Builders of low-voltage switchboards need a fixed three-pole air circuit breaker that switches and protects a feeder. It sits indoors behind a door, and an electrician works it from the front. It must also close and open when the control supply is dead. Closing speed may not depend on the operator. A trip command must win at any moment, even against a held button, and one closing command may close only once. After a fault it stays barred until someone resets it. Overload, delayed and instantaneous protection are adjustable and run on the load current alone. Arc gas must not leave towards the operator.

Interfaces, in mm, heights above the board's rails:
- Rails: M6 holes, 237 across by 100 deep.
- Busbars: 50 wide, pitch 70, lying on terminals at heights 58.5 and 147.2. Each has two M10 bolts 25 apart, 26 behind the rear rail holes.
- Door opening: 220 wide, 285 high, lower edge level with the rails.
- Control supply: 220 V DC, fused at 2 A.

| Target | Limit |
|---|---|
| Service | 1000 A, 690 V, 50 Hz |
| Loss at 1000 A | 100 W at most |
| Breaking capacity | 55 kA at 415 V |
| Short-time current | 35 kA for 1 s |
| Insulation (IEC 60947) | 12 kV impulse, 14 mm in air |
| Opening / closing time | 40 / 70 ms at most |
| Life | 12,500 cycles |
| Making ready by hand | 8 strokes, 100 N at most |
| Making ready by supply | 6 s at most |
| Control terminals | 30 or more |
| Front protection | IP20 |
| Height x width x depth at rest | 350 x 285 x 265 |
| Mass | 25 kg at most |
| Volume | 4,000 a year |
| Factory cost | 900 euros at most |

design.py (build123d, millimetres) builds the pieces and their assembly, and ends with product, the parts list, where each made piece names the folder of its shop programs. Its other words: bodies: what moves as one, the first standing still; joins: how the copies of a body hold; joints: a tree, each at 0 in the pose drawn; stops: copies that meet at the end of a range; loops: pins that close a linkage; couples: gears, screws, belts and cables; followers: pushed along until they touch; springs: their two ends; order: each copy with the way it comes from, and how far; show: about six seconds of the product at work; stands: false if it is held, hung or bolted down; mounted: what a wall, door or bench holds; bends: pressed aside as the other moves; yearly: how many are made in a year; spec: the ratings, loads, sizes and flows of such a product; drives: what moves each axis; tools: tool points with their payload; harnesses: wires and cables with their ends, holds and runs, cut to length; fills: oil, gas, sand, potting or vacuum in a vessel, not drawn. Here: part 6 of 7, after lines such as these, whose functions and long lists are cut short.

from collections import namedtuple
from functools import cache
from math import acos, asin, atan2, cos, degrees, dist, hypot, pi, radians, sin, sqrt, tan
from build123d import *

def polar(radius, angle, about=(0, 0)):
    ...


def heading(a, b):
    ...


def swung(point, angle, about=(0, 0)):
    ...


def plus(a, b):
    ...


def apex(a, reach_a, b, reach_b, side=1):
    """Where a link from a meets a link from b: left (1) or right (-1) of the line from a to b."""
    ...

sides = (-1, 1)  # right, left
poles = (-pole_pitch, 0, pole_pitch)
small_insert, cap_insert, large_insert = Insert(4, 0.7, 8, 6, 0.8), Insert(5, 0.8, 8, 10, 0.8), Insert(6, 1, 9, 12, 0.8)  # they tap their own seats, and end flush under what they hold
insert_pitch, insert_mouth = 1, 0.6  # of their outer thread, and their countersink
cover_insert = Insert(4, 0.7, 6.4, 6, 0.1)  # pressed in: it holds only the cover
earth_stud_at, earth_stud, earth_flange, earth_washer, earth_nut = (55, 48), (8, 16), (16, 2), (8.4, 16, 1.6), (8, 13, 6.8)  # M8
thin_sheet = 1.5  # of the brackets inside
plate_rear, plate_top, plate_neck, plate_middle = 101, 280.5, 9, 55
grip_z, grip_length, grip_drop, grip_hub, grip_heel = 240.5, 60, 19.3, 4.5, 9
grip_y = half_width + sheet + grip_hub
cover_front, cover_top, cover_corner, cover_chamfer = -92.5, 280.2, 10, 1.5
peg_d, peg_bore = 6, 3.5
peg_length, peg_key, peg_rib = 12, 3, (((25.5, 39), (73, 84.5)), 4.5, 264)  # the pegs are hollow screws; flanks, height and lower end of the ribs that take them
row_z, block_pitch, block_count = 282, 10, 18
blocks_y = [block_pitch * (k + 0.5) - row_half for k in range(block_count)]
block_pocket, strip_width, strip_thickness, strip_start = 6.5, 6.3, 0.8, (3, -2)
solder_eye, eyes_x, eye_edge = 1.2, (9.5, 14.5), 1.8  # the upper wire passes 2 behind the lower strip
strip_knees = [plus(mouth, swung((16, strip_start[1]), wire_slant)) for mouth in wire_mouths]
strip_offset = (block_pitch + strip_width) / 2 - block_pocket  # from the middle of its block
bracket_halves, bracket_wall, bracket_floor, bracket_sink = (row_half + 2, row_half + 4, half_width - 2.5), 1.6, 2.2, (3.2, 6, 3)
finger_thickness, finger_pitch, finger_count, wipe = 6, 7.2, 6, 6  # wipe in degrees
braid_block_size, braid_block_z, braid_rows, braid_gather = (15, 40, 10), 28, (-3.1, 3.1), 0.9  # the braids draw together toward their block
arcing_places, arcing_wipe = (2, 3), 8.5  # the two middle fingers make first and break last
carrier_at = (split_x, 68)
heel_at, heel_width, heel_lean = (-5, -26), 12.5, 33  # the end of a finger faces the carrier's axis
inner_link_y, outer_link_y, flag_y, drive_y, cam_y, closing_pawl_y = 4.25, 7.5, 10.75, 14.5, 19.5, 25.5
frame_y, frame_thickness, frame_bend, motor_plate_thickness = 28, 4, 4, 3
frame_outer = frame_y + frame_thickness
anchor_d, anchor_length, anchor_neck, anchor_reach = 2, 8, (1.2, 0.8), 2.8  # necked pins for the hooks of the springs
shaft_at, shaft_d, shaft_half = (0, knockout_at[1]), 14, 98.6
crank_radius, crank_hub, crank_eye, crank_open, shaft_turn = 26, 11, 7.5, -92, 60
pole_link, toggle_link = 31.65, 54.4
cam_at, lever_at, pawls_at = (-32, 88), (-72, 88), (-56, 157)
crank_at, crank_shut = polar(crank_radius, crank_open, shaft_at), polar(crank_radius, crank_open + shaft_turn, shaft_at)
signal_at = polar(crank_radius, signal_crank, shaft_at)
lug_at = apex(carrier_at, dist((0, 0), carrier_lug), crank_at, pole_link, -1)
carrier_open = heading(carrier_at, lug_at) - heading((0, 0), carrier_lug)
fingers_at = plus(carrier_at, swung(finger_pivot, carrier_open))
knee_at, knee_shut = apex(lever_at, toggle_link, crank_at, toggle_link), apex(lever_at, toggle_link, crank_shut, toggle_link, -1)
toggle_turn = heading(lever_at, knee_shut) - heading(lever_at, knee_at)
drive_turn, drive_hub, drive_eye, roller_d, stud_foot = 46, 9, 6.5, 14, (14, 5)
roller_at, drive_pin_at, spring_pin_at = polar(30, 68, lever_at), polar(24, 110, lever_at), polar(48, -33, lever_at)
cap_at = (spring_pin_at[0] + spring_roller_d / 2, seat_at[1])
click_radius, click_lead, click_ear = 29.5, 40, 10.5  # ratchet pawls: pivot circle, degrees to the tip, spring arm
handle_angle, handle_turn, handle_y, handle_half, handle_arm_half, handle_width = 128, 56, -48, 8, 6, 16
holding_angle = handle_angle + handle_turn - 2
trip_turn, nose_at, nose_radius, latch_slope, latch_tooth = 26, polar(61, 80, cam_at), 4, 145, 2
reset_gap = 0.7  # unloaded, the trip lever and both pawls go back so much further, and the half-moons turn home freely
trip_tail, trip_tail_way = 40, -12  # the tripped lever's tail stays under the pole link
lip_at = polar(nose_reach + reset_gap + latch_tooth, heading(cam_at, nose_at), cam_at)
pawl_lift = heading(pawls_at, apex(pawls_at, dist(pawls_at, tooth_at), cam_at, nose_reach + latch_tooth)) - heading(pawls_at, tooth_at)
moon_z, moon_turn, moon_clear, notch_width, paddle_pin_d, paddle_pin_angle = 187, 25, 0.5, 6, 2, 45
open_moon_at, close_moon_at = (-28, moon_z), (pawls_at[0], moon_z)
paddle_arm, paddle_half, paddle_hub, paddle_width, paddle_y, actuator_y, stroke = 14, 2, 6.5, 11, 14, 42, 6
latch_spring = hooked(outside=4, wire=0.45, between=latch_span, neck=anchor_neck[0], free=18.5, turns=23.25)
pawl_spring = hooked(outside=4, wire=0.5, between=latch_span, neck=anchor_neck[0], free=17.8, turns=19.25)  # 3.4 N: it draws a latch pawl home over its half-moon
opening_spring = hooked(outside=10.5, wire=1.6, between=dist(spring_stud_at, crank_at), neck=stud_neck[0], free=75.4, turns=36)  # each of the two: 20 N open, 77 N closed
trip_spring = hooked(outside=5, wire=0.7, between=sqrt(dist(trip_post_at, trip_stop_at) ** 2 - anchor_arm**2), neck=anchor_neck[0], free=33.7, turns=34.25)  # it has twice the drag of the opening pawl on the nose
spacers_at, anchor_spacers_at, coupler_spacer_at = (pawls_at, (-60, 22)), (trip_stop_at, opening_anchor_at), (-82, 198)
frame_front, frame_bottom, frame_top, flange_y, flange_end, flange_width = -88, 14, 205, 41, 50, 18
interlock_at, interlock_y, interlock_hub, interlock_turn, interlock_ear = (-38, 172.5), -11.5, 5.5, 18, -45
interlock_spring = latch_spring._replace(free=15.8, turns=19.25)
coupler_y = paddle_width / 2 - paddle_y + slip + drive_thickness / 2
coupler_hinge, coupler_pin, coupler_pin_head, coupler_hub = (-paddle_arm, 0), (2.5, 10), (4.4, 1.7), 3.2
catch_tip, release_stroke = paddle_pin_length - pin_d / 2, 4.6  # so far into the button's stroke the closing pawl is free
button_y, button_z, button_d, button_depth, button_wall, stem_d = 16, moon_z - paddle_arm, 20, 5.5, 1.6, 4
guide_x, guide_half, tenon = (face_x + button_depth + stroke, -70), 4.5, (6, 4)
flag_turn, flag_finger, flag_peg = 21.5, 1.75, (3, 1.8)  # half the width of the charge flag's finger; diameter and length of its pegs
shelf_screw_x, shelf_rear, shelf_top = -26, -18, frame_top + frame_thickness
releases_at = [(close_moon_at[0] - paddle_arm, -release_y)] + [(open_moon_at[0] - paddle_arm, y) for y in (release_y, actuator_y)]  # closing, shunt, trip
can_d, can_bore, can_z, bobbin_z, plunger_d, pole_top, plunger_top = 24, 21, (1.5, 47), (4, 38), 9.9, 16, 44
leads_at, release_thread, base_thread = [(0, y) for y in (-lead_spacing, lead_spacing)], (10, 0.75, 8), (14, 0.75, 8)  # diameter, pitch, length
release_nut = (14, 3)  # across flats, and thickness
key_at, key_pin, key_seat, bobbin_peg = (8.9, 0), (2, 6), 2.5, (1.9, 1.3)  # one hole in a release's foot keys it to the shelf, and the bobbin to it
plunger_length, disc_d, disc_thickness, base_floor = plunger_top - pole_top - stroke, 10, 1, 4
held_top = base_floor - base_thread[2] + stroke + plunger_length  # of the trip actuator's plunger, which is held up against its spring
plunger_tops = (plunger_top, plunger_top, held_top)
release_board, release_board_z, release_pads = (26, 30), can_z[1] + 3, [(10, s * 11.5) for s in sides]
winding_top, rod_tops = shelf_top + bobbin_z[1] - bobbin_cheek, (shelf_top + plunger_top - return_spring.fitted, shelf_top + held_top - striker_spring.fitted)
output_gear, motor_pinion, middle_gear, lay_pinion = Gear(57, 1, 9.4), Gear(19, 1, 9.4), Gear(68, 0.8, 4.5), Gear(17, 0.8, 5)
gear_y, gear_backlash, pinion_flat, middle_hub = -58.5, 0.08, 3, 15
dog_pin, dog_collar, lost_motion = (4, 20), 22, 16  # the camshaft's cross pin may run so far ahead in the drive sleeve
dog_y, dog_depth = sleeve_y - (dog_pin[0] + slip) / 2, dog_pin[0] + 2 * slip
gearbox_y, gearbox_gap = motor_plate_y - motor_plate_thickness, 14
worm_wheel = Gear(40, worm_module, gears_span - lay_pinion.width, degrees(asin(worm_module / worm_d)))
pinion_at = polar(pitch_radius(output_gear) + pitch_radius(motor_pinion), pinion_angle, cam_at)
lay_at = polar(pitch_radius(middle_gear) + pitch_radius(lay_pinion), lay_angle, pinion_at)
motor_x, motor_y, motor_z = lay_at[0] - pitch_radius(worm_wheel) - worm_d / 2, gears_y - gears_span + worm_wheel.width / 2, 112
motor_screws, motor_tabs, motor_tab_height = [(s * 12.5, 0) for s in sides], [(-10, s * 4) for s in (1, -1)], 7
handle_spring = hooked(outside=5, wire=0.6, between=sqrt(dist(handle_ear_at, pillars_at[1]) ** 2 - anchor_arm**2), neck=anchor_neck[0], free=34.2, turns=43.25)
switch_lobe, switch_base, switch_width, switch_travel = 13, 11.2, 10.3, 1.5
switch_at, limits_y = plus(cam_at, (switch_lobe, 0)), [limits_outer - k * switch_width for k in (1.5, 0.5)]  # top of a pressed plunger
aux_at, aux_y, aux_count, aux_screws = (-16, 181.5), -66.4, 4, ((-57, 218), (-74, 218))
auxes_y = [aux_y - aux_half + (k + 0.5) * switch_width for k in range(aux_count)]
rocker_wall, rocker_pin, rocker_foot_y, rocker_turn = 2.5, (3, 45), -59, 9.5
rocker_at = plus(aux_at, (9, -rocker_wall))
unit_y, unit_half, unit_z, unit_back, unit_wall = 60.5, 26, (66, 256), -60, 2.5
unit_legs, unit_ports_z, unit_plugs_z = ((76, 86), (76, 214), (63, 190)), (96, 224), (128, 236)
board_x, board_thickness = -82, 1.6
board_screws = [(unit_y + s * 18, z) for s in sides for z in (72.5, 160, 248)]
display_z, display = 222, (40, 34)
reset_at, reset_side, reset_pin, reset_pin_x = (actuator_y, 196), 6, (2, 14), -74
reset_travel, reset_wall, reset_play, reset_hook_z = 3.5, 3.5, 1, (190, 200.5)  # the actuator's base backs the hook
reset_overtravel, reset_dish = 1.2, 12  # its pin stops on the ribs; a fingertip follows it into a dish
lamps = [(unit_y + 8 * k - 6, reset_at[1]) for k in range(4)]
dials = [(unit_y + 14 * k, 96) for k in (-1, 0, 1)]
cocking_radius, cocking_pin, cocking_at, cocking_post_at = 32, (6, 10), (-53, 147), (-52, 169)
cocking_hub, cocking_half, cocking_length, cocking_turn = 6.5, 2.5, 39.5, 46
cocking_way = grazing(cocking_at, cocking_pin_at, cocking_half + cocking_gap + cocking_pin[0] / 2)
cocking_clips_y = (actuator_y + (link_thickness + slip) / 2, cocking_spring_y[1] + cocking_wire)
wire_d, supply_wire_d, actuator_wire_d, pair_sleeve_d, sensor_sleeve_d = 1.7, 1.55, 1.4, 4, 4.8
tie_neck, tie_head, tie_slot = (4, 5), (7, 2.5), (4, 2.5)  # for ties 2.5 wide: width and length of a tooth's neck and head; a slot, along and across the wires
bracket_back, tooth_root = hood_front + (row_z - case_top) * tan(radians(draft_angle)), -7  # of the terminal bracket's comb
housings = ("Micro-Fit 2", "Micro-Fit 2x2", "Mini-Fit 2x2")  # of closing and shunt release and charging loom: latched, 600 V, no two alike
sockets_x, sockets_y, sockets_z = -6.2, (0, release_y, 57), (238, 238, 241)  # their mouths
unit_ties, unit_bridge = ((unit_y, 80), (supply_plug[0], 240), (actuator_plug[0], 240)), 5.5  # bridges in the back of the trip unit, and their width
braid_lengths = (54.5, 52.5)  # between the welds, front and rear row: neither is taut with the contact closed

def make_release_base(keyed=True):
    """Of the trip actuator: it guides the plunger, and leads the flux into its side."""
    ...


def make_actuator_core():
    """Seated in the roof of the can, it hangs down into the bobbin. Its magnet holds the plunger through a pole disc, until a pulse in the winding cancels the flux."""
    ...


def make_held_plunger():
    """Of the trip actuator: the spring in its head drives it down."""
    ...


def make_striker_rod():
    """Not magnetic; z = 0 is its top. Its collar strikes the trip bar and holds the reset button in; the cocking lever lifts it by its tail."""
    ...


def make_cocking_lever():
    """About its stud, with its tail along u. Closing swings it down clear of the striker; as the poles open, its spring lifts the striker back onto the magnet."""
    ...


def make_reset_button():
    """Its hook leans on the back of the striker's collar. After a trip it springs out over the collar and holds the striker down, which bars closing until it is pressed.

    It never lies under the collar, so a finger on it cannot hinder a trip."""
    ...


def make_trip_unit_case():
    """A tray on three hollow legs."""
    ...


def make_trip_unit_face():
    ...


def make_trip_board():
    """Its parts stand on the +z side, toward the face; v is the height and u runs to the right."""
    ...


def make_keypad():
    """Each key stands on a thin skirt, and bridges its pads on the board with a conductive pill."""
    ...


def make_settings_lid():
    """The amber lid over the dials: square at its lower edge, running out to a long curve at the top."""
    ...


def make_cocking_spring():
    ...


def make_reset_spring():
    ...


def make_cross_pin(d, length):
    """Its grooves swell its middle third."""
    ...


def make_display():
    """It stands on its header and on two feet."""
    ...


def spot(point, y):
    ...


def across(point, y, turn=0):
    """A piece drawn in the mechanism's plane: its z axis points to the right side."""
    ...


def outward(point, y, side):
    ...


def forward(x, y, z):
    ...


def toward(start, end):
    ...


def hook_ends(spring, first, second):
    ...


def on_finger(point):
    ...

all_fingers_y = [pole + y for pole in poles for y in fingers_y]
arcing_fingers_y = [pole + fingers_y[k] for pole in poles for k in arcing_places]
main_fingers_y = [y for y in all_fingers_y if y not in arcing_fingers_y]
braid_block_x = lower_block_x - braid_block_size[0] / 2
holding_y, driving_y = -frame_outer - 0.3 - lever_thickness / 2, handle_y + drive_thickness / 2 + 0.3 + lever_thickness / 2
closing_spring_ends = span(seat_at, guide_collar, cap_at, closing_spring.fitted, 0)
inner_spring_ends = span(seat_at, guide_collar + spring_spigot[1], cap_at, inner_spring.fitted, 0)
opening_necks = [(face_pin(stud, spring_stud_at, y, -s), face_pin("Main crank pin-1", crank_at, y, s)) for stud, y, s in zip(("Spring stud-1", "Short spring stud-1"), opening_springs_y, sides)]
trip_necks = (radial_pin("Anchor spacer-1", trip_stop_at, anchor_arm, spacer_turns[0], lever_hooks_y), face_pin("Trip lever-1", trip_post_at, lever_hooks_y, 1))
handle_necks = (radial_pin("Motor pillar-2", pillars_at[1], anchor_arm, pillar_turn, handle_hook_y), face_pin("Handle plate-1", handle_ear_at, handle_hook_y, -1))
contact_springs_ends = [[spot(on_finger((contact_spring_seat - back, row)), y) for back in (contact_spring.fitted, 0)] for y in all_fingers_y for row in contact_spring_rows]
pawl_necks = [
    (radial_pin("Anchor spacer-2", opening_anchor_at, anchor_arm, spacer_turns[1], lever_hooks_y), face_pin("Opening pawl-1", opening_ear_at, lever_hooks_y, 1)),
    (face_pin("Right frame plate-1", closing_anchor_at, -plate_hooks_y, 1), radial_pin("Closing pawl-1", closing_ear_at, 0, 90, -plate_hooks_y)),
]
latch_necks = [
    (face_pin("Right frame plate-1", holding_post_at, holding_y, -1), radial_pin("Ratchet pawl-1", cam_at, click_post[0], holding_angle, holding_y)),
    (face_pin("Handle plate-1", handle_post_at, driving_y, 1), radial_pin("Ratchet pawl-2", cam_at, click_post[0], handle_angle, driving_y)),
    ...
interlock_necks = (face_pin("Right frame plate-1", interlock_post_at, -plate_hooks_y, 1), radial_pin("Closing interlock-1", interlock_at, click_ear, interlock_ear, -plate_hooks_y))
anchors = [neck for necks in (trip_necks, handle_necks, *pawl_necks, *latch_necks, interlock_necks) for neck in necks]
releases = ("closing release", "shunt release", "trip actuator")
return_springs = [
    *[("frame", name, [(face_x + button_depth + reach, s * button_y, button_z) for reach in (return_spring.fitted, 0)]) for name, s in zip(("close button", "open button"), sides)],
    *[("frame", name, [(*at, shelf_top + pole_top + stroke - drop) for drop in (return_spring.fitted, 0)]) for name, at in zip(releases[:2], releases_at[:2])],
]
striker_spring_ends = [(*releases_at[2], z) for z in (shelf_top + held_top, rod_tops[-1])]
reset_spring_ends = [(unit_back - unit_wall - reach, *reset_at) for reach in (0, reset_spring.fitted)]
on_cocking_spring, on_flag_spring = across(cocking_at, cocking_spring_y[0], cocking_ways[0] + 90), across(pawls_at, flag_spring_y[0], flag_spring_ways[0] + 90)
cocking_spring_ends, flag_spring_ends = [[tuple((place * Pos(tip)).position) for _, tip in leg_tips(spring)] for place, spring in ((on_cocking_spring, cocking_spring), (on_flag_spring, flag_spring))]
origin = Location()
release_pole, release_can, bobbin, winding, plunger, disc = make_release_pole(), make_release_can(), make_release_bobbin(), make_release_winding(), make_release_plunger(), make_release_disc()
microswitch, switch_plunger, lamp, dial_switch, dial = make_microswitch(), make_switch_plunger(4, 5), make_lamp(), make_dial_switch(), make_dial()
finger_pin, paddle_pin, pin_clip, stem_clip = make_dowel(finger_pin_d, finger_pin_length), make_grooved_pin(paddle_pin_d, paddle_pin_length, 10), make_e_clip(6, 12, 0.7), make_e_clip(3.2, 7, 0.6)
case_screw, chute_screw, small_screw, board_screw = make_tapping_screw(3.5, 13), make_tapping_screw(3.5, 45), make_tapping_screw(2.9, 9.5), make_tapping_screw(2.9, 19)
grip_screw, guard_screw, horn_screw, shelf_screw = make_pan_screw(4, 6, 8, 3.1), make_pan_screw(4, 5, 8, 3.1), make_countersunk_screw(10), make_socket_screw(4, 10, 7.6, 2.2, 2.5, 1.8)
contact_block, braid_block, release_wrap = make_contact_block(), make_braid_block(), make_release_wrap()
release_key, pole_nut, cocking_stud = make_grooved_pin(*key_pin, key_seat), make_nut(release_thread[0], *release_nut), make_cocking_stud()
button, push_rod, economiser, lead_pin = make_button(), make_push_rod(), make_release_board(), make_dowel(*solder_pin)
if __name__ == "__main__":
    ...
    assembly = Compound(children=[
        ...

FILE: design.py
        *[Pos(shelf_screw_x, s * flange_y, shelf_top + thin_sheet) * shelf_screw for s in sides],  # Shelf screw
        *[Pos(*at, shelf_top) * release_pole for at in releases_at[:2]],  # Release pole
        Pos(*releases_at[2], shelf_top) * make_release_base(),  # Release base-1
        *[Pos(*at, shelf_top) * release_can for at in releases_at],  # Release can
        *[Pos(*at, shelf_top) * bobbin for at in releases_at],  # Release bobbin
        *[Pos(*at, shelf_top) * winding for at in releases_at],  # Release winding
        *[Pos(*at, shelf_top) * release_wrap for at in releases_at],  # Release wrap
        *[Location((*plus(at, key_at), shelf_top + key_seat), (180, 0, 0)) * release_key for at in releases_at[:2]],  # Key pin
        *[Location((*at, frame_top), (180, 0, 0)) * pole_nut for at in releases_at[:2]],  # Pole nut
        *[Pos(*at, shelf_top + top) * plunger for at, top in zip(releases_at[:2], plunger_tops)],  # Release plunger
        Pos(*releases_at[2], shelf_top + held_top) * make_held_plunger(),  # Held plunger-1
        *[Location((*at, rod_tops[0]), (180, 0, 0)) * push_rod for at in releases_at[:2]],  # Push rod
        Location((*releases_at[2], rod_tops[-1]), (180, 0, 0)) * make_striker_rod(),  # Striker rod-1
        *[outward(at, frame_outer, 1) * cocking_stud for at in (cocking_at, cocking_post_at)],  # Cocking stud
        across(cocking_at, actuator_y, cocking_way) * make_cocking_lever(),  # Cocking lever-1
        *[outward(cocking_at, y, 1) * pin_clip for y in cocking_clips_y],  # Pin clip
        on_cocking_spring * make_cocking_spring(),  # Cocking spring-1
        *[Pos(*plus(at, lead), winding_top) * lead_pin for at in releases_at for lead in leads_at],  # Solder pin
        *[Pos(*at, shelf_top + release_board_z) * economiser for at in releases_at[:2]],  # Release board
        *[Pos(*at, shelf_top + plunger_top) * disc for at in releases_at[:2]],  # Stop disc
        Pos(*releases_at[2], shelf_top) * make_actuator_core(),  # Actuator core-1
        Pos(*releases_at[2], shelf_top + held_top) * disc,  # Pole disc-1
        Pos(*releases_at[2], shelf_top + held_top + disc_thickness) * disc,  # Holding magnet-1
        origin * make_trip_unit_case(),  # Trip unit case-1
        Pos(0, *reset_at) * make_reset_button(),  # Reset button-1
        Pos(reset_pin_x, *reset_at) * make_cross_pin(*reset_pin),  # Reset pin-1
        toward(*reset_spring_ends) * make_reset_spring(),  # Reset spring-1
        *[forward(-3, y, z) * case_screw for y, z in unit_legs],  # Leg screw
        forward(board_x + board_thickness, unit_y, unit_z[0]) * make_trip_board(),  # Trip board-1
        forward(board_x, unit_y, display_z) * make_display(),  # Display-1
        *[forward(board_x, y, z) * lamp for y, z in lamps],  # Fault lamp
        *[forward(board_x, y, z) * dial_switch for y, z in dials],  # Dial switch
        *[forward(board_x, y, z) * dial for y, z in dials],  # Dial
        origin * make_keypad(),  # Keypad-1
        origin * make_trip_unit_face(),  # Trip unit face-1
        *[forward(cover_front + unit_wall, y, z) * board_screw for y, z in board_screws],  # Board screw
        Pos(cover_front, unit_y, 0) * make_settings_lid(),  # Settings lid-1
    ])


# ---------------------------------------------------------------- product


def copies(name, last, first=1):
    return [f"{name}-{k}" for k in range(first, last + 1)]


def made(material, finish, *names, **more):
    return {name: {"folder": name.lower().replace(" ", "_").replace("-", "_"), "material": material, "finish": finish, **more} for name in names}


def bought(what, *names, **more):
    return {name: {"bought": what, **more} for name in names}


def thread(d, pitch, start, end, male=False):
    return {"male": male, "d": d, "pitch": pitch, "from": start, "to": end}


def thin_nut(name, spigot, nut, grams):
    (d, pitch, _), (across_flats, thickness) = spigot, nut
    return bought(f"thin panel nut M{d} x {pitch}, {across_flats} across flats", name, finish=ZINC, material="steel", grams=grams, threads=[thread(d, pitch, (0, 0, 0), (0, 0, thickness))])


def self_tapping(insert, grams):
    ends = (0, 0, 0), (0, 0, insert.length)
    return bought(f"self-tapping threaded insert for thermosets M{insert.thread}, {insert.outside} x {insert.length}", f"Insert M{insert.thread}", finish=ZINC, material="steel", grams=grams,
                  threads=[thread(insert.thread, insert.pitch, *ends), thread(insert.outside, -insert_pitch, *ends, male=True)])


def joined(how, host, *guests):
    return [[guest, host, how] for guest in guests]


def paired(how, guests, hosts):
    """Each host takes its equal share of the guests, in their order."""
    return [[guest, hosts[k * len(hosts) // len(guests)], how] for k, guest in enumerate(guests)]


def hinge(name, at, travel=None, on="frame", y=0, **more):
    return {"name": name, "type": "hinge", "on": on, "moves": name, "at": spot(at, y), "axis": RIGHT, **({"range": travel} if travel else {}), **more}


def slide(name, at, axis, travel, on="frame", **more):
    return {"name": name, "type": "slide", "on": on, "moves": name, "at": at, "axis": axis, "range": travel, **more}


def stop(joint, at, *between):
    return {"joint": joint, "at": at, "between": between}


def follower(joint, way, *between):
    return {"joint": joint, "between": between, "toward": way}


def sprung(copy, first, second, ends):
    return {"copy": copy, "from": [first, ends[0]], "to": [second, ends[1]]}


def pulling(copy, spring, *necks):
    holders = [next((body for body, members in bodies.items() if neck.host in members), "frame") for neck in necks]
    return sprung(copy, *holders, hook_ends(spring, *necks))


def anchors_in(*hosts):
    return [f"Spring anchor-{k}" for k, neck in enumerate(anchors, 1) if neck.host in hosts]


def put(what, way=None, travel=40, **more):
    return {"put": [what] if isinstance(what, str) else list(what), **({"from": way, "travel": travel} if way else {}), **more}


def group(name, steps, way, travel, **more):
    return [{"group": name, "steps": steps}, put("@" + name, way, travel, **more)]


def pinned(host):
    """The steps that drive the spring anchors into a piece."""
    return [put(host), *[put(f"Spring anchor-{k}", tuple(neck.way), anchor_length) for k, neck in enumerate(anchors, 1) if neck.host == host]]


def slant(angle):
    return spot(polar(1, angle), 0)


AHEAD, BEHIND, RIGHT, LEFT, BELOW, ABOVE = (-1, 0, 0), (1, 0, 0), (0, -1, 0), (0, 1, 0), (0, 0, -1), (0, 0, 1)
BEIGE, GREY, WHITE, BLACK, ZINC, DARK = "#bebeb4 plastic", "#97a0a0 plastic", "white plastic", "black plastic", "zinc steel", "blackened steel"
MOTOR = "permanent-magnet motor 220 V DC 30 W, 7200 rpm, 36 x 57, with a knurled shaft of 4"
FREEWHEEL = "sprag freewheel with ball bearing CSK17, 17 x 40 x 12, 30 N m"
MICROSWITCH, DIAL = "microswitch with a blow-out magnet, changeover, 250 V DC 5 A", "rotary code switch, 10 positions, 24 V"

pieces = {
    **made("BMC", BEIGE, "Rear case", "Front case", "Chute housing", "Chute baffle", "Chute lid"),
    **made("SMC", "#7a3b2a plastic", "Contact carrier", "Pole link"),
    **made("steel DC01", "#97a0a0 paint", "Right side plate", "Left side plate"),
    **made("PC V0", WHITE, "Front cover", "Terminal bracket"),
    **made("PC", "clear", "Flag pane", "Gear cover"),
    **made("PC", "#ffcc66 plastic", "Settings lid"),
    **made("BMC", GREY, "Arc hood"),
    **made("PBT-GF30 V0", BEIGE, "Sensor housing", "Coil former", "Release bobbin"),
    **made("PA6 V0", BEIGE, "Terminal block", "Terminal end plate"),
    **made("PA6-GF30", WHITE, "Lifting grip", "Contact flag", "Closing interlock", "Switch rocker"),
    **made("PA6-GF30", "#f0c020 plastic", "Charge flag"),
    **made("PA6-GF30", "#c0281e plastic", "Reset button"),
    **made("PA6-GF30", "#c0281e plastic", "Open button", folder="button"),
    **made("PA6-GF30", "#1e8c46 plastic", "Close button", folder="button"),
    **made("PA6-GF30", BLACK, "Handle grip", "Paddle", "Trip bar", "Button guide", "Switch cam", "Flag cam", "Gear guard"),
    **made("rubber PU", "#d98a2b plastic", "Stop pad"),
    **made("rubber NBR", "black rubber", "Buffer", "Carrier buffer"),
    **made("PC-ABS V0", "#50565c plastic", "Trip unit case", "Trip unit face"),
    **made("silicone", "light grey rubber", "Keypad"),
    **made("FR4", "green plastic", "Trip board", "Release board"),
    **made("brass C260", "tin", "Long terminal strip", "Short terminal strip"),
    **made("stainless spring steel 301", "stainless steel", "Clamp spring", flexible=True),
    **made("copper ETP", "silver", "Upper terminal", "Lower terminal", "Upper block", "Lower block", "Contact block", "Braid block"),
    **made("copper ETP", "copper", "Contact finger", "Arcing finger"),
    **made("silver contact AgNi", "silver", "Contact tip"),
    **made("silver contact AgSnO2", "silver", "Fixed contact"),
    **made("tungsten-copper contact", "silver", "Arcing tip"),
    **made("tungsten-copper contact", "bronze", "Arcing pad"),
    **made("copper winding", "copper", "Supply winding", "Sensing coil", "Release winding"),
    **made("insulation winding", "#e0c040 plastic", "Release wrap"),
    **made("electrical steel M270-35A", "dark grey paint", "Sensor core"),
    **made("steel DC01", "nickel", "Arcing horn", "Splitter", "Arc runner"),
    **made("steel DC01", ZINC, "Motor plate", "Gear plate", "Switch bracket", "Plug bracket", "Slot guard", "Pole disc"),
    **made("mild steel S235", ZINC, "Right frame plate", "Left frame plate"),
    **made("mild steel S235", ZINC, "Release shelf", threads=[thread(*base_thread[:2], (*releases_at[2], 0), (*releases_at[2], frame_thickness))]),
    **made("structural steel S355", ZINC, "Pole shaft", "Crank", "Flag crank", "Cocking crank", "Handle plate", "Closing coupler", "Upper toggle link", "Drive lever", "Spring seat"),
    **made("case-hardening steel 16MnCr5", DARK, "Lower toggle link", "Trip lever", "Cocking lever", "Opening pawl", "Closing pawl", "Cam roller", "Spring roller", "Opening half-moon", "Closing half-moon"),
    **made("sintered steel", DARK, "Cam", "Cam bush", "Drive sleeve", "Bearing cap", "Ratchet wheel", "Ratchet pawl", "Output gear", "Motor pinion", "Middle gear"),
    **made("bronze CuSn12", "bronze", "Worm wheel"),
    **made("alloy steel 42CrMo4", DARK, "Camshaft", "Crank pin", "Main crank pin", "Pinion shaft", "Lay shaft", "Worm"),
    **made("case-hardening steel 16MnCr5", DARK, "Link pin", "Knee pin", "Drive pin", set=True),
    **made("bolt steel 23MnB4", DARK, "Lever stud", "Stop stud", "Shoulder stud", "Spring stud", "Short spring stud", set=True),
    **made("bolt steel 23MnB4", DARK, "Buffer stud", "Interlock stud", "Cocking stud", "Frame spacer", "Anchor spacer", "Coupler spacer", set=True),
    **made("steel C45", DARK, "Spring cap", "Spring collar", "Stop bar"),
    **made("steel C45", DARK, "Spring guide", "Motor pillar", "Gear spacer", set=True),
    **made("free-cutting steel 11SMnPb30", ZINC, "Release can", "Release plunger", "Held plunger", "Actuator core"),
    **made("free-cutting steel 11SMnPb30", ZINC, "Release pole", threads=[thread(*release_thread[:2], (0, 0, 0), (0, 0, -release_thread[2]), male=True)]),
    **made("free-cutting steel 11SMnPb30", ZINC, "Release base", threads=[thread(*base_thread[:2], (0, 0, 0), (0, 0, -base_thread[2]), male=True)]),
    **made("cold-heading steel C10C", ZINC, "Grip pin", "Open stem", "Close stem"),
    **made("cold-heading steel C10C", ZINC, "Pawl stop", set=True),
    **made("stainless steel 304", "stainless steel", "Push rod", "Pin support"),
    **made("stainless steel 303", "stainless steel", "Striker rod"),
    **made("spring steel", DARK, "Closing spring", "Inner closing spring", "Contact spring", "Return spring", "Striker spring", "Reset spring"),
    **made("spring steel", DARK, "Opening spring", "Trip lever spring", "Handle spring", "Pawl spring", "Latch spring", "Interlock spring", "Cocking spring", "Flag spring"),
    **self_tapping(small_insert, grams=1.6),
    **self_tapping(cap_insert, grams=2.2),
    **self_tapping(large_insert, grams=3),
    **bought("knurled press-in insert for thermosets M4", "Cover insert", finish="brass", material="brass", grams=1,
             threads=[thread(cover_insert.thread, cover_insert.pitch, (0, 0, 0), (0, 0, cover_insert.length))]),
    # Machine screws that have no lock washer or lock nut go in with thread-locking compound, and so do the trip actuator and the nuts of the releases
    **bought("ISO4762 M6x45", "Case bolt"),
    **bought("ISO4762 M6x55", "Long case bolt"),
    **bought("ISO4762 M6x16", "Frame bolt"),
    **bought("ISO4762 M4x10", "Pillar screw"),
    **bought("ISO4762 M5x25", "Cap screw"),
    **bought("ISO7045 M3x6", "Motor screw", "Gear cover screw"),
    **bought("ISO4762 M3x50", "Stack screw"),
    **bought("ISO10511 M3", "Stack nut"),
    **bought("ISO7380 M4x10", "Shelf screw"),
    **bought("ISO7380 M6x16", "Upper terminal bolt", "Block bolt"),
    **bought("ISO7380 M8x35", "Lower terminal bolt"),
    **bought("ISO10642 M4x8", "Tab screw"),
    **bought("ISO10642 M4x10", "Horn screw"),
    **bought("ISO7045 M4x10", "Cover screw"),
    **bought("ISO7045 M3x35", "Switch screw"),
    **bought("spacer sleeve 3.2 x 7 x 10", "Switch spacer", finish=ZINC, material="steel", grams=2.4),
    **bought("TAPPING 3.5x13", "Hood screw", "Auxiliary screw", "Leg screw", "Sensor screw"),
    **bought("TAPPING 3.5x45", "Chute screw"),
    **bought("TAPPING 2.9x9.5", "Bracket screw"),
    **bought("ISO7045 M4x6", "Grip screw"),
    **bought("ISO7045 M4x5", "Guard screw", "Clip screw"),
    **bought("TAPPING 2.9x19", "Board screw"),
    **bought("hollow lock screw M6 x 12, hexagon socket right through, nylon locking patch to DIN 267-28", "Hood peg", finish=ZINC, material="steel", grams=1.4,
             threads=[thread(peg_d, 1, (0, 0, 0), (0, 0, -peg_length), male=True)]),
    **bought("hardened dowel pin ISO 8734 6 x 55", "Finger pin", finish="steel", material="bearing steel 100Cr6", grams=12),
    **bought("ISO2338 10x18", "Carrier pin"),
    **bought("grooved pin ISO 8740 2 x 12", "Paddle pin", finish="steel", material="steel", grams=0.3),
    **bought("half-length grooved pin with a neck, 2 x 8", "Spring anchor", finish="steel", material="steel", grams=0.2),
    **bought("hardened dowel pin ISO 8734 6 x 10", "Cam stop pin", finish="steel", material="bearing steel 100Cr6", grams=2.2),
    **bought("ISO2338 3x45", "Rocker pin"),
    **bought("grooved pin ISO 8742 2 x 14", "Reset pin", finish="steel", material="steel", grams=0.35),
    **bought("grooved pin ISO 8741 3 x 24", "Lifter pin", finish="steel", material="steel", grams=1.3),
    **bought("grooved pin ISO 8741 3 x 30", "Rest pin", finish="steel", material="steel", grams=1.7),
    **bought("grooved pin with a round head ISO 8746 2.5 x 10", "Coupler pin", finish="steel", material="steel", grams=0.5),
    **bought("grooved pin ISO 8741 5 x 14", "Stop bar pin", finish="steel", material="steel", grams=2.1),
    **bought("parallel key DIN 6885 A 2 x 2 x 6", "Parallel key", finish="steel", material="steel", grams=0.2),
    **bought("half-length grooved pin 8 x 6", "Flag pin", finish="steel", material="steel", grams=2.4),
    **bought("grooved pin ISO 8741 6 x 10", "Cocking pin", finish="steel", material="steel", grams=2.2),
    **bought("grooved pin ISO 8741 2 x 6", "Key pin", finish="steel", material="steel", grams=0.15),
    **thin_nut("Pole nut", release_thread, release_nut, grams=2.1),
    **bought("grooved pin ISO 8741 8 x 30", "Switch pin", finish="steel", material="steel", grams=12),
    **bought("solder pin 1.5 x 18, tinned brass", "Solder pin", finish="tin", material="brass", grams=0.25),
    **bought("hardened steel bush 8 x 12 x 3", "Link bush", finish="steel", material="bearing steel 100Cr6", grams=1.5),
    **bought("ISO7089 M6", "Case washer"),
    **bought("ISO7089 M8", "Earth washer"),
    **bought("ISO4032 M8", "Earth nut"),
    **bought("weld-on earth stud M8 x 16 with a flange", "Earth stud", finish=ZINC, material="mild steel S235", grams=9,
             threads=[thread(8, 1.25, (0, 0, earth_flange[1]), (0, 0, earth_flange[1] + earth_stud[1]), male=True)]),
    **bought("conical spring washer DIN 6796 6.4 x 14 x 1.5", "Upper conical washer", finish=ZINC, material="spring steel", grams=1.4),
    **bought("conical contact washer NF E 25-511 8.2 x 16 x 1.4", "Lower conical washer", finish=ZINC, material="spring steel", grams=1.6),
    **bought("toothed lock washer DIN 6798 A 6.4", "Toothed washer", finish=ZINC, material="spring steel", grams=0.3),
    **bought("ring lug DIN 46234 6-2.5", "Earth lug", finish="tin", material="copper", grams=1.1),
    **bought("weld-on earth tag with a tab 6.3 x 0.8", "Earth tag", finish="steel", material="steel DC01", grams=0.8),
    **bought("nylon P-clip 4.8 for M4", "Wire clip", finish=WHITE, material="PA6", grams=0.3),
    **bought("DIN6799 6", "Pin clip"),
    **bought("DIN6799 10", "Camshaft clip"),
    **bought("DIN6799 3.2", "Stem clip"),
    **bought("disc magnet 10 x 1, NdFeB N48SH, nickel-plated", "Holding magnet", finish="chrome", material="magnet NdFeB", grams=0.6),
    **bought("nylon disc 10 x 1", "Stop disc", finish=WHITE, material="PA6", grams=0.1),
    **bought("woven stainless wire mesh, six layers", "Chute filter", finish="stainless steel", material="stainless steel", grams=22),
    # The bushes have the diameters of ISO 3547, and are ordered to length
    **bought("wrapped bush, PTFE on bronze, 14 x 16 x 5", "Lever bush", finish="bronze", material="bronze", grams=2),
    **bought("wrapped bush, PTFE on bronze, 12 x 14 x 4", "Journal bush", finish="bronze", material="bronze", grams=1.4),
    **bought("wrapped bush, PTFE on steel, 18 x 20 x 4", "Frame bush", finish="bronze", material="steel", grams=1.8),
    **bought("flanged wrapped bush, PTFE on steel, 8 x 10 x 4", "Pinion bush", finish="bronze", material="steel", grams=1.6),
    **bought("flanged wrapped bush, PTFE on steel, 6 x 8 x 4", "Gear bush", finish="bronze", material="steel", grams=1.1),
    **bought(FREEWHEEL, "Freewheel", finish="steel", material="steel", grams=45),
    **bought(FREEWHEEL, "Freewheel hub", finish="steel", material="steel", grams=25),
    **bought("grooved pin ISO 8742 4 x 20", "Dog pin", finish="steel", material="steel", grams=2),
    **bought(MOTOR, "Motor", finish=ZINC, material="steel", grams=215, threads=[thread(3, 0.5, (*at, 0), (*at, 4)) for at in motor_screws]),
    **bought(MOTOR, "Motor shaft", finish="steel", material="steel", grams=8),
    **bought(MICROSWITCH, "Limit switch", "Auxiliary switch", finish=BLACK, material="PBT", grams=6),
    **bought(MICROSWITCH, "Limit switch plunger", "Auxiliary plunger", finish="red plastic", material="PBT", grams=0.1),
    **bought("LCD module 128 x 64, 3.3 V 5 mA", "Display", finish="#8fa58a plastic", material="glass", grams=14),
    **bought("LED 3 mm on a spacer, 2 V 5 mA", "Fault lamp", finish="red plastic", material="epoxy", grams=0.2),
    **bought(DIAL, "Dial switch", finish=BLACK, material="PBT", grams=0.7),
    **bought(DIAL, "Dial", finish=WHITE, material="PBT", grams=0.3),
}

pole_numbers, finger_numbers = (1, 2, 3), range(1, len(all_fingers_y) + 1)
pole_of = {k: (k - 1) // finger_count + 1 for k in finger_numbers}
finger_copies = [f"Arcing finger-{arcing_fingers_y.index(y) + 1}" if y in arcing_fingers_y else f"Contact finger-{main_fingers_y.index(y) + 1}" for y in all_fingers_y]
tipped_fingers = {k: [copy, copy.replace("finger", "tip")] for k, copy in enumerate(finger_copies, 1)}
grips, limit_switches, settings = ("right grip", "left grip"), ("charged switch", "motor limit switch"), ("overload dial", "short delay dial", "instant dial")
spacers = [*copies("Frame spacer", len(spacers_at)), "Coupler spacer-1", *copies("Anchor spacer", len(anchor_spacers_at))]
aux_switches = [f"auxiliary switch {k}" for k in range(1, aux_count + 1)]
cranks = [*copies("Crank", 4), "Flag crank-1", "Cocking crank-1"]
release_feet, release_rods = [*copies("Release pole", 2), "Release base-1"], [*copies("Push rod", 2), "Striker rod-1"]
release_plungers = [*copies("Release plunger", 2), "Held plunger-1"]
release_springs = [*copies("Return spring", 4, 3), "Striker spring-1"]
can_fittings = (["Stop disc-1"], ["Stop disc-2"], ["Actuator core-1", "Holding magnet-1", "Pole disc-1"])  # from the roof of each can down to its plunger

bodies = {
    "frame": ["Rear case-1"],
    "motor drive": ["Output gear-1", "Freewheel-1"],
    "freewheel": ["Freewheel hub-1", "Drive sleeve-1"],
    "pinion shaft": ["Pinion shaft-1", "Motor pinion-1", "Middle gear-1"],
    "lay shaft": ["Lay shaft-1", "Parallel key-1", "Worm wheel-1"],
    "motor shaft": ["Motor shaft-1", "Worm-1"],
    "camshaft": ["Camshaft-1", *copies("Cam", 2), *copies("Cam bush", 2), "Cam stop pin-1", "Ratchet wheel-1", "Switch cam-1", "Flag cam-1", "Camshaft clip-1", "Dog pin-1"],
    "handle": ["Handle plate-1", "Journal bush-1", "Handle grip-1", *copies("Grip screw", 2), "Shoulder stud-4", *anchors_in("Handle plate-1")],
    "holding pawl": ["Ratchet pawl-1", *anchors_in("Ratchet pawl-1")],
    "driving pawl": ["Ratchet pawl-2", *anchors_in("Ratchet pawl-2")],
    "drive lever": [*copies("Drive lever", 2), *copies("Drive pin", 2), *copies("Shoulder stud", 2)],
    "right roller": ["Cam roller-1"],
    "left roller": ["Cam roller-2"],
    "spring roller": ["Spring roller-1"],
    "spring cap": ["Spring cap-1"],
    "trip lever": ["Trip lever-1", "Lever bush-1", *anchors_in("Trip lever-1")],
    "toggle": [*copies("Lower toggle link", 2), "Link pin-1"],
    "knee": [*copies("Upper toggle link", 2), "Knee pin-1"],
    "pole shaft": ["Pole shaft-1", *cranks, *copies("Crank pin", 2), "Main crank pin-1", *copies("Pin clip", 3), "Flag pin-1", "Switch pin-1", "Cocking pin-1", "Lifter pin-1"],

    **{f"carrier {k}": [f"Contact carrier-{k}", f"Finger pin-{k}", *copies("Pin support", 5 * k, 5 * k - 4)] for k in pole_numbers},
    **{f"pole link {k}": [f"Pole link-{k}", f"Carrier pin-{k}", *copies("Link bush", 2 * k, 2 * k - 1)] for k in pole_numbers},
    **{f"finger {k}": members for k, members in tipped_fingers.items()},
    "opening pawl": ["Opening pawl-1", *anchors_in("Opening pawl-1")],
    "closing pawl": ["Closing pawl-1", *anchors_in("Closing pawl-1")],
    "closing interlock": ["Closing interlock-1", *anchors_in("Closing interlock-1")],
    "paddle": ["Paddle-1", "Coupler pin-1"],
    "closing coupler": ["Closing coupler-1", *anchors_in("Closing coupler-1")],
    "closing half-moon": ["Closing half-moon-1", "Paddle pin-1", "Rest pin-1", "Pin clip-5", *anchors_in("Closing half-moon-1")],
    "opening half-moon": ["Opening half-moon-1", "Trip bar-1", "Paddle pin-2", "Pin clip-4", *anchors_in("Opening half-moon-1")],
    "close button": ["Close button-1", "Close stem-1", "Stem clip-1"],
    "open button": ["Open button-1", "Open stem-1", "Stem clip-2"],
    "contact flag": ["Contact flag-1"],
    "charge flag": ["Charge flag-1"],
    **{name: [release_plungers[k - 1], release_rods[k - 1]] for k, name in enumerate(releases, 1)},
    "cocking lever": ["Cocking lever-1"],
    "reset button": ["Reset button-1", "Reset pin-1"],
    **{name: [f"Limit switch plunger-{k}"] for k, name in enumerate(limit_switches, 1)},
    "switch rocker": ["Switch rocker-1"],
    **{name: [f"Auxiliary plunger-{k}"] for k, name in enumerate(aux_switches, 1)},
    **{name: [f"Dial-{k}"] for k, name in enumerate(settings, 1)},
    **{name: [f"Lifting grip-{k}", *copies("Grip pin", 2 * k, 2 * k - 1)] for k, name in enumerate(grips, 1)},
}

joins = [
    *joined("press", "Front case-1", *copies("Cover insert", 4)),
    *paired("press", copies("Grip pin", 4), copies("Lifting grip", 2)),
    *joined("weld", "Front cover-1", "Flag pane-1"),  # ultrasonic
    *joined("snap", "Terminal bracket-1", *copies("Terminal block", block_count)),
    *joined("weld", f"Terminal block-{block_count}", "Terminal end plate-1"),  # ultrasonic, at its two pegs
    *paired("weld", copies("Earth tag", 2), ["Right side plate-1", "Left side plate-1"]),  # by capacitor discharge, which leaves no mark outside
    *joined("weld", "Left side plate-1", "Earth stud-1"),
    *paired("braze", copies("Upper block", 3), copies("Upper terminal", 3)),
    *paired("braze", copies("Fixed contact", 3), copies("Upper terminal", 3)),
    *paired("braze", copies("Lower block", 3), copies("Lower terminal", 3)),
    *[join for members in tipped_fingers.values() for join in joined("braze", *members)],
    *paired("braze", copies("Arcing pad", 3), copies("Arcing horn", 3)),
    *paired("braze", copies("Contact block", 3), copies("Upper terminal", 3)),
    *paired("braze", copies("Braid block", 3), copies("Lower block", 3)),
    *paired("glue", copies("Finger pin", 3) + copies("Carrier pin", 3), copies("Contact carrier", 3) + copies("Pole link", 3)),  # epoxy, in sliding fits
    *paired("glue", copies("Link bush", 6), copies("Pole link", 3)),  # epoxy, on a mandrel
    *joined("glue", "Front case-1", *copies("Carrier buffer", 3)),
    *joined("glue", "Sensor housing-1", *copies("Supply winding", 6), *copies("Sensing coil", 3)),  # resin
    *paired("glue", copies("Supply winding", 6), copies("Sensor core", 3)),  # varnish
    *paired("glue", copies("Sensing coil", 3), copies("Coil former", 3)),  # varnish
    *joined("weld", "Pole shaft-1", *cranks),  # TIG, in a jig
    *[["Link pin-1", link, "stake"] for link in copies("Lower toggle link", 2)],
    *[["Knee pin-1", link, "stake"] for link in copies("Upper toggle link", 2)],
    *paired("press", ["Switch pin-1", "Flag pin-1", "Cocking pin-1"], cranks[-3:]),
    *joined("stake", "Left frame plate-1", *spacers, "Lever stud-2", "Buffer stud-2", "Short spring stud-1", *copies("Cocking stud", 2)),
    *joined("stake", "Right frame plate-1", *spacers, "Lever stud-1", "Spring stud-1", "Interlock stud-1", *copies("Pawl stop", 2)),
    *joined("stake", "Right frame plate-1", "Stop stud-1", "Buffer stud-1", "Shoulder stud-3", *copies("Motor pillar", 3)),
    *[join for plate in ("Motor plate-1", "Gear plate-1") for join in joined("stake", plate, *copies("Gear spacer", 3))],
    *joined("stake", "Drive lever-1", *copies("Drive pin", 2), "Shoulder stud-1"),
    *joined("stake", "Drive lever-2", *copies("Drive pin", 2), "Shoulder stud-2"),
    *joined("stake", "Handle plate-1", "Shoulder stud-4"),
    *paired("press", copies("Spring anchor", len(anchors)), [neck.host for neck in anchors]),
    *joined("stake", "Spring seat-1", "Spring guide-1"),
    *paired("press", [*copies("Journal bush", 2), "Lever bush-1"], ["Handle plate-1", "Motor plate-1", "Trip lever-1"]),
    *paired("press", ["Close stem-1", "Open stem-1"], ["Close button-1", "Open button-1"]),
    *joined("press", "Cam-1", "Cam stop pin-1"),
    *joined("press", "Stop bar-1", *copies("Stop bar pin", 4)),
    *joined("glue", "Stop bar-1", "Stop pad-1"),
    *joined("press", "Camshaft-1", "Switch cam-1", "Dog pin-1"),
    *paired("press", ["Freewheel-1", "Freewheel hub-1"], ["Output gear-1", "Drive sleeve-1"]),
    *joined("glue", "Pinion shaft-1", "Motor pinion-1", "Middle gear-1"),  # retaining compound; the flats carry the torque
    *joined("press", "Motor shaft-1", "Worm-1"),
    *paired("press", ["Pinion bush-1", *copies("Gear bush", 3)], ["Motor plate-1", "Gear plate-1"]),
    *paired("press", copies("Frame bush", 2), ["Right frame plate-1", "Left frame plate-1"]),
    *joined("press", "Pole shaft-1", "Lifter pin-1"),
    *joined("press", "Reset button-1", "Reset pin-1"),
    *paired("press", copies("Key pin", 2), release_feet[:2]),
    *joined("press", "Switch bracket-1", "Rocker pin-1"),
    *paired("press", copies("Paddle pin", 2), ["Closing half-moon-1", "Opening half-moon-1"]),
    *paired("press", ["Coupler pin-1", "Rest pin-1", "Paddle pin-2"], ["Paddle-1", "Closing half-moon-1", "Trip bar-1"]),
    *paired("press", copies("Release can", 3), release_feet),
    *paired("press", release_rods, release_plungers),
    *paired("glue", copies("Solder pin", 6), copies("Release bobbin", 3)),  # resin
    *paired("solder", copies("Solder pin", 4), copies("Release board", 2)),
    *[join for name in ("Release winding", "Release wrap") for join in paired("glue", copies(name, 3), copies("Release bobbin", 3))],  # varnish
    *paired("glue", [fittings[0] for fittings in can_fittings], copies("Release can", 3)),  # retaining compound
    *joined("glue", "Holding magnet-1", "Actuator core-1", "Pole disc-1"),
    *joined("solder", "Trip board-1", "Display-1", *copies("Fault lamp", 4), *copies("Dial switch", 3)),
    *joined("snap", "Trip unit face-1", "Settings lid-1"),
]


def folded(trip):
    """The turn of the toggle that leaves the poles open while the trip lever is swung so far."""
    anchor = swung(lever_at, trip, cam_at)
    return heading(anchor, apex(anchor, toggle_link, crank_at, toggle_link)) - heading(lever_at, knee_at) - trip


closed = {"trip lever": 0, "toggle": toggle_turn, "close button": release_stroke}
lever_reset, opening_reset, closing_reset = [degrees(reset_gap / arm) for arm in (trip_tail, dist(pawls_at, lip_at), moon_z - pawls_at[1])]
spring_stroke = spring_pin_at[0] - swung(spring_pin_at, -drive_turn, lever_at)[0]

joints = [
    hinge("motor drive", cam_at, y=gear_y, after=closed),
    hinge("pinion shaft", pinion_at, y=gearbox_y - gearbox_gap / 2),
    hinge("lay shaft", lay_at, y=gearbox_y - gearbox_gap / 2),
    hinge("motor shaft", (motor_x, motor_z), y=motor_y, axis=ABOVE),
    hinge("freewheel", cam_at, on="motor drive", y=gear_y, after=closed),  # it turns forward only, when the handle or the spring drives the camshaft
    hinge("camshaft", cam_at, [0, lost_motion], on="freewheel", y=dog_y, after=closed),  # it runs in the frame's bushes, and this is its lead on the drive sleeve
    hinge("handle", cam_at, [0, handle_turn], y=handle_y),
    hinge("holding pawl", polar(click_radius, holding_angle, cam_at), [-9, 0], y=holding_y),
    hinge("driving pawl", polar(click_radius, handle_angle, cam_at), [-9, 0], on="handle", y=driving_y),
    hinge("drive lever", lever_at, [-drive_turn, 2.5]),  # only the blow takes it through the last 3 degrees, into the stop pad
    hinge("right roller", roller_at, on="drive lever", y=-cam_y),
    hinge("left roller", roller_at, on="drive lever", y=cam_y),
    hinge("spring roller", spring_pin_at, on="drive lever"),
    slide("spring cap", spot(cap_at, 0), AHEAD, [-1.2, spring_stroke]),
    hinge("trip lever", cam_at, [-lever_reset, trip_turn], after={"open button": stroke, "toggle": folded(trip_turn)}),  # it and its pawl are drawn as they lie under load
    # The drive pin throws the toggle; the opening and contact springs then hold it past centre, and the opening springs hold it open
    hinge("toggle", lever_at, [toggle_turn, 0], on="trip lever", after={"trip lever": 0}, holds_by=["Drive pin-1", "Lower toggle link-1"]),
    hinge("knee", knee_at, [0, 90], on="toggle"),
    hinge("pole shaft", shaft_at, [0, shaft_turn + 1]),
    *[hinge(f"carrier {k}", carrier_at, [-carrier_open - 0.2, 0], y=y) for k, y in enumerate(poles, 1)],
    *[hinge(f"pole link {k}", lug_at, [0, 22], on=f"carrier {k}", y=y) for k, y in enumerate(poles, 1)],
    *[hinge(f"finger {k}", fingers_at, [0, (arcing_wipe if y in arcing_fingers_y else wipe) + 1], on=f"carrier {pole_of[k]}", y=y) for k, y in enumerate(all_fingers_y, 1)],
    hinge("opening pawl", pawls_at, [-opening_reset, pawl_lift + 1]),
    hinge("closing pawl", pawls_at, [-6, closing_reset], y=-closing_pawl_y),
    hinge("closing interlock", interlock_at, [-interlock_turn, 0], y=interlock_y),
    hinge("paddle", close_moon_at, [0, moon_turn], y=-paddle_y),
    hinge("closing coupler", plus(close_moon_at, coupler_hinge), [-moon_turn, 0], on="paddle", y=coupler_y),
    hinge("closing half-moon", close_moon_at, [0, moon_turn]),
    hinge("opening half-moon", open_moon_at, [0, moon_turn]),
    *[slide(name, (guide_x[0], s * button_y, button_z), BEHIND, [0, stroke]) for name, s in zip(("close button", "open button"), sides)],
    hinge("contact flag", pawls_at, [-32, 0], y=flag_y),
    hinge("charge flag", pawls_at, [-1, flag_turn], y=-flag_y),
    *[slide(name, (*at, shelf_top), BELOW, [0, stroke]) for name, at in zip(releases, releases_at)],
    hinge("cocking lever", cocking_at, [-cocking_turn, 1], y=actuator_y),
    slide("reset button", (unit_back, *reset_at), AHEAD, [-reset_overtravel, reset_travel], after={"trip actuator": stroke}),
    *[slide(name, spot(switch_at, y), AHEAD, [-switch_travel, 0]) for name, y in zip(limit_switches, limits_y)],
    hinge("switch rocker", rocker_at, [0, rocker_turn], y=aux_y),
    *[slide(name, spot(aux_at, y), BELOW, [0, switch_travel]) for name, y in zip(aux_switches, auxes_y)],
    *[hinge(name, (board_x, z), y=y, axis=BEHIND, holds_by=[f"Dial-{k}", f"Dial switch-{k}"]) for k, (name, (y, z)) in enumerate(zip(settings, dials), 1)],
    *[hinge(name, (plate_middle, grip_z), [0, 90], y=s * grip_y, axis=(s, 0, 0), holds_by="hand") for name, s in zip(grips, sides)],
]

stops = [
    stop("handle", 0, "Handle plate-1", "Motor pillar-1"),
    stop("handle", handle_turn, "Handle plate-1", "Stop stud-1"),
    *[stop("camshaft", at, "Dog pin-1", "Drive sleeve-1") for at in (0, lost_motion)],
    stop("trip lever", -lever_reset, "Trip lever-1", "Anchor spacer-1"),
    stop("closing pawl", closing_reset, "Closing pawl-1", "Pawl stop-1"),
    stop("closing half-moon", 0, "Rest pin-1", "Coupler spacer-1"),
    stop("toggle", toggle_turn, "Knee pin-1", "Trip lever-1"),
    stop("toggle", 0, "Crank-4", "Buffer-1"),
    stop("closing interlock", -interlock_turn, "Closing interlock-1", "Pawl stop-2"),
    stop("switch rocker", rocker_turn, "Switch rocker-1", "Auxiliary switch-2"),
    *[stop(f"{name.lower()} button", at, copy, "Button guide-1") for k, name in enumerate(("Close", "Open"), 1) for at, copy in ((0, f"Stem clip-{k}"), (stroke, f"{name} button-1"))],
    *[stop(name, at, release_plungers[k], copy) for k, name in enumerate(releases) for at, copy in ((0, can_fittings[k][-1]), (stroke, release_feet[k]))],
    *[stop("reset button", at, copy, "Trip unit case-1") for at, copy in ((-reset_overtravel, "Reset pin-1"), (reset_travel, "Reset button-1"))],
    *[stop(f"{side.lower()} grip", at, f"Lifting grip-{k}", f"{side} side plate-1") for k, side in enumerate(("Right", "Left"), 1) for at in (0, 90)],
]

loops = [
    {"between": ["knee", "pole shaft"], "at": spot(crank_at, 0), "axis": RIGHT},
    *[{"between": [f"pole link {k}", "pole shaft"], "at": spot(crank_at, y), "axis": RIGHT} for k, y in enumerate(poles, 1)],
    {"between": ["contact flag", "pole shaft"], "at": spot(signal_at, flag_y), "axis": RIGHT, "type": "slot", "along": BEHIND},
]

couples = [
    {"follows": "pinion shaft", "drive": "motor drive", "ratio": -output_gear.teeth / motor_pinion.teeth, "between": ["Motor pinion-1", "Output gear-1"]},
    {"follows": "lay shaft", "drive": "pinion shaft", "ratio": -middle_gear.teeth / lay_pinion.teeth, "between": ["Lay shaft-1", "Middle gear-1"]},
    {"follows": "motor shaft", "drive": "lay shaft", "ratio": worm_wheel.teeth, "between": ["Worm-1", "Worm wheel-1"]},
]

# Both latch pawls are made to cam out, and only their half-moons hold them; the ratchet pawls also drive and hold the camshaft
followers = [
    follower("paddle", -1, "Paddle-1", "Close stem-1", "Push rod-1"),
    follower("opening half-moon", -1, "Trip bar-1", "Open stem-1", *release_rods[1:]),
    follower("closing coupler", 1, "Closing coupler-1", "Trip bar-1", "Button guide-1"),
    follower("cocking lever", 1, "Cocking lever-1", "Striker rod-1", "Cocking pin-1"),
    follower("closing half-moon", -1, "Paddle pin-1", "Closing coupler-1"),
    follower("closing interlock", -1, "Closing interlock-1", "Lifter pin-1", "Paddle-1"),
    follower("drive lever", -1, "Cam roller-1", "Cam-1"),
    follower("spring cap", 1, "Spring cap-1", "Spring roller-1"),
    follower("charge flag", -1, "Charge flag-1", "Drive pin-1", "Flag cam-1"),
    follower("closing pawl", 1, "Closing pawl-1", "Cam stop pin-1"),
    follower("opening pawl", -1, "Opening pawl-1", "Trip lever-1"),
    follower("holding pawl", 1, "Ratchet pawl-1", "Ratchet wheel-1"),
    follower("driving pawl", 1, "Ratchet pawl-2", "Ratchet wheel-1"),
    *[follower(f"finger {k}", -1, tip, f"Fixed contact-{pole_of[k]}", *[f"Arcing pad-{pole_of[k]}"] * tip.startswith("Arcing")) for k, (_, tip) in tipped_fingers.items()],
    *[follower(name, 1, f"Limit switch plunger-{k}", "Switch cam-1") for k, name in enumerate(limit_switches, 1)],
    follower("switch rocker", 1, "Switch rocker-1", "Switch pin-1"),
    *[follower(name, 1, f"Auxiliary plunger-{k}", "Switch rocker-1") for k, name in enumerate(aux_switches, 1)],
]

springs = [
    sprung("Closing spring-1", "frame", "spring cap", closing_spring_ends),
    sprung("Inner closing spring-1", "frame", "spring cap", inner_spring_ends),
    *[pulling(f"Opening spring-{k}", opening_spring, *necks) for k, necks in enumerate(opening_necks, 1)],
    pulling("Trip lever spring-1", trip_spring, *trip_necks),
    pulling("Handle spring-1", handle_spring, *handle_necks),
    pulling("Interlock spring-1", interlock_spring, *interlock_necks),
    *[sprung(f"Contact spring-{n}", f"carrier {pole_of[k]}", f"finger {k}", contact_springs_ends[n - 1]) for k in finger_numbers for n in (2 * k - 1, 2 * k)],
    *[pulling(f"Pawl spring-{k}", pawl_spring, *necks) for k, necks in enumerate(pawl_necks, 1)],
    *[pulling(f"Latch spring-{k}", latch_spring, *necks) for k, necks in enumerate(latch_necks, 1)],
    *[sprung(f"Return spring-{k}", *spring) for k, spring in enumerate(return_springs, 1)],
    sprung("Striker spring-1", "frame", "trip actuator", striker_spring_ends),
    sprung("Reset spring-1", "frame", "reset button", reset_spring_ends),
    sprung("Cocking spring-1", "cocking lever", "frame", cocking_spring_ends),
    sprung("Flag spring-1", "frame", "charge flag", flag_spring_ends),
]


def wire_end(on, by, at, out, **more):
    return {"on": on, "by": by, "at": at, "out": out, **more}


def receptacle(on, tab_end, out, **more):
    """Sleeved, for a tab 4.8 x 0.5 to IEC 61210."""
    return wire_end(on, "spade 4.8", tab_end, out, row=LEFT, **more)


def housing(k, out, mates, **more):
    """One half of a pair on the plug bracket: the socket is snapped into the deck from below, and the plug comes from above."""
    return wire_end("Plug bracket-1", housings[k], (sockets_x, sockets_y[k], sockets_z[k]), out, row=RIGHT, mates=mates, **more)


def tie(on, at, along, **more):
    return {"tie": on, "at": at, "along": along, **more}


def unit_tie(k, radius, along, after):
    return tie("Trip unit case-1", (unit_back + radius, *unit_ties[k]), along, after=after)


def covered(cover, *via):
    return {"via": via, "cover": cover}


def harness(name, after, ends, holds, runs, wires):
    return {"name": name, "after": after, "ends": ends, "holds": holds, "runs": runs, "wires": wires}


def row_harness(name, blocks, ends, holds, runs, wires, d=wire_d):
    """While the row lies on the bench, it is soldered in the eyes of those blocks, a the lower and b the upper, and tied to the tooth under each."""
    for block in blocks:
        y = blocks_y[block - 1] + strip_offset
        holds[f"tooth {block}"] = tie("Terminal bracket-1", (bracket_back + bracket_wall + d, y, row_z + tooth_root - tie_neck[1] / 2), BELOW)
        for way, strip, x, (_, level), length in zip("ab", ("Long", "Short"), eyes_x, strip_knees, (12, 22)):
            ends[f"X{block}{way}"] = wire_end(f"{strip} terminal strip-{block}", "solder", (x, y, row_z + level - strip_thickness / 2), BELOW)
            runs.append([f"X{block}{way}", length, f"tooth {block}"])
    return harness(name, f"@terminal {block_count}", ends, holds, runs, wires)


def braids(k):
    """Two for each finger. They are welded on the bench to its heel and to the braid block, and swell a little as the contact moves."""
    pole, ends, runs = poles[k - 1], {}, []
    for n in (n for n in finger_numbers if pole_of[n] == k):
        y = all_fingers_y[n - 1]
        for way, row, length in zip("ab", braid_rows, braid_lengths):
            foot, heel = (braid_block_x + row, pole + braid_gather * (y - pole), braid_block_z + braid_block_size[2]), spot(on_finger(polar(row, -heel_lean, heel_at)), y)
            ends[f"block {n}{way}"] = wire_end(f"Braid block-{k}", "weld", foot, ABOVE)
            ends[f"heel {n}{way}"] = wire_end(finger_copies[n - 1], "weld", heel, slant(carrier_open - heel_lean - 90), after=tipped_fingers[n][1])
            runs.append([f"block {n}{way}", length, f"heel {n}{way}"])
    return {"name": f"Braids of pole {k}", "after": f"Braid block-{k}", "ends": ends, "runs": runs,
            "cables": [{"kind": "bare copper braid, flex, brown", "d": finger_thickness, "from": start, "to": end, "amps": 83} for start, _, end in runs]}
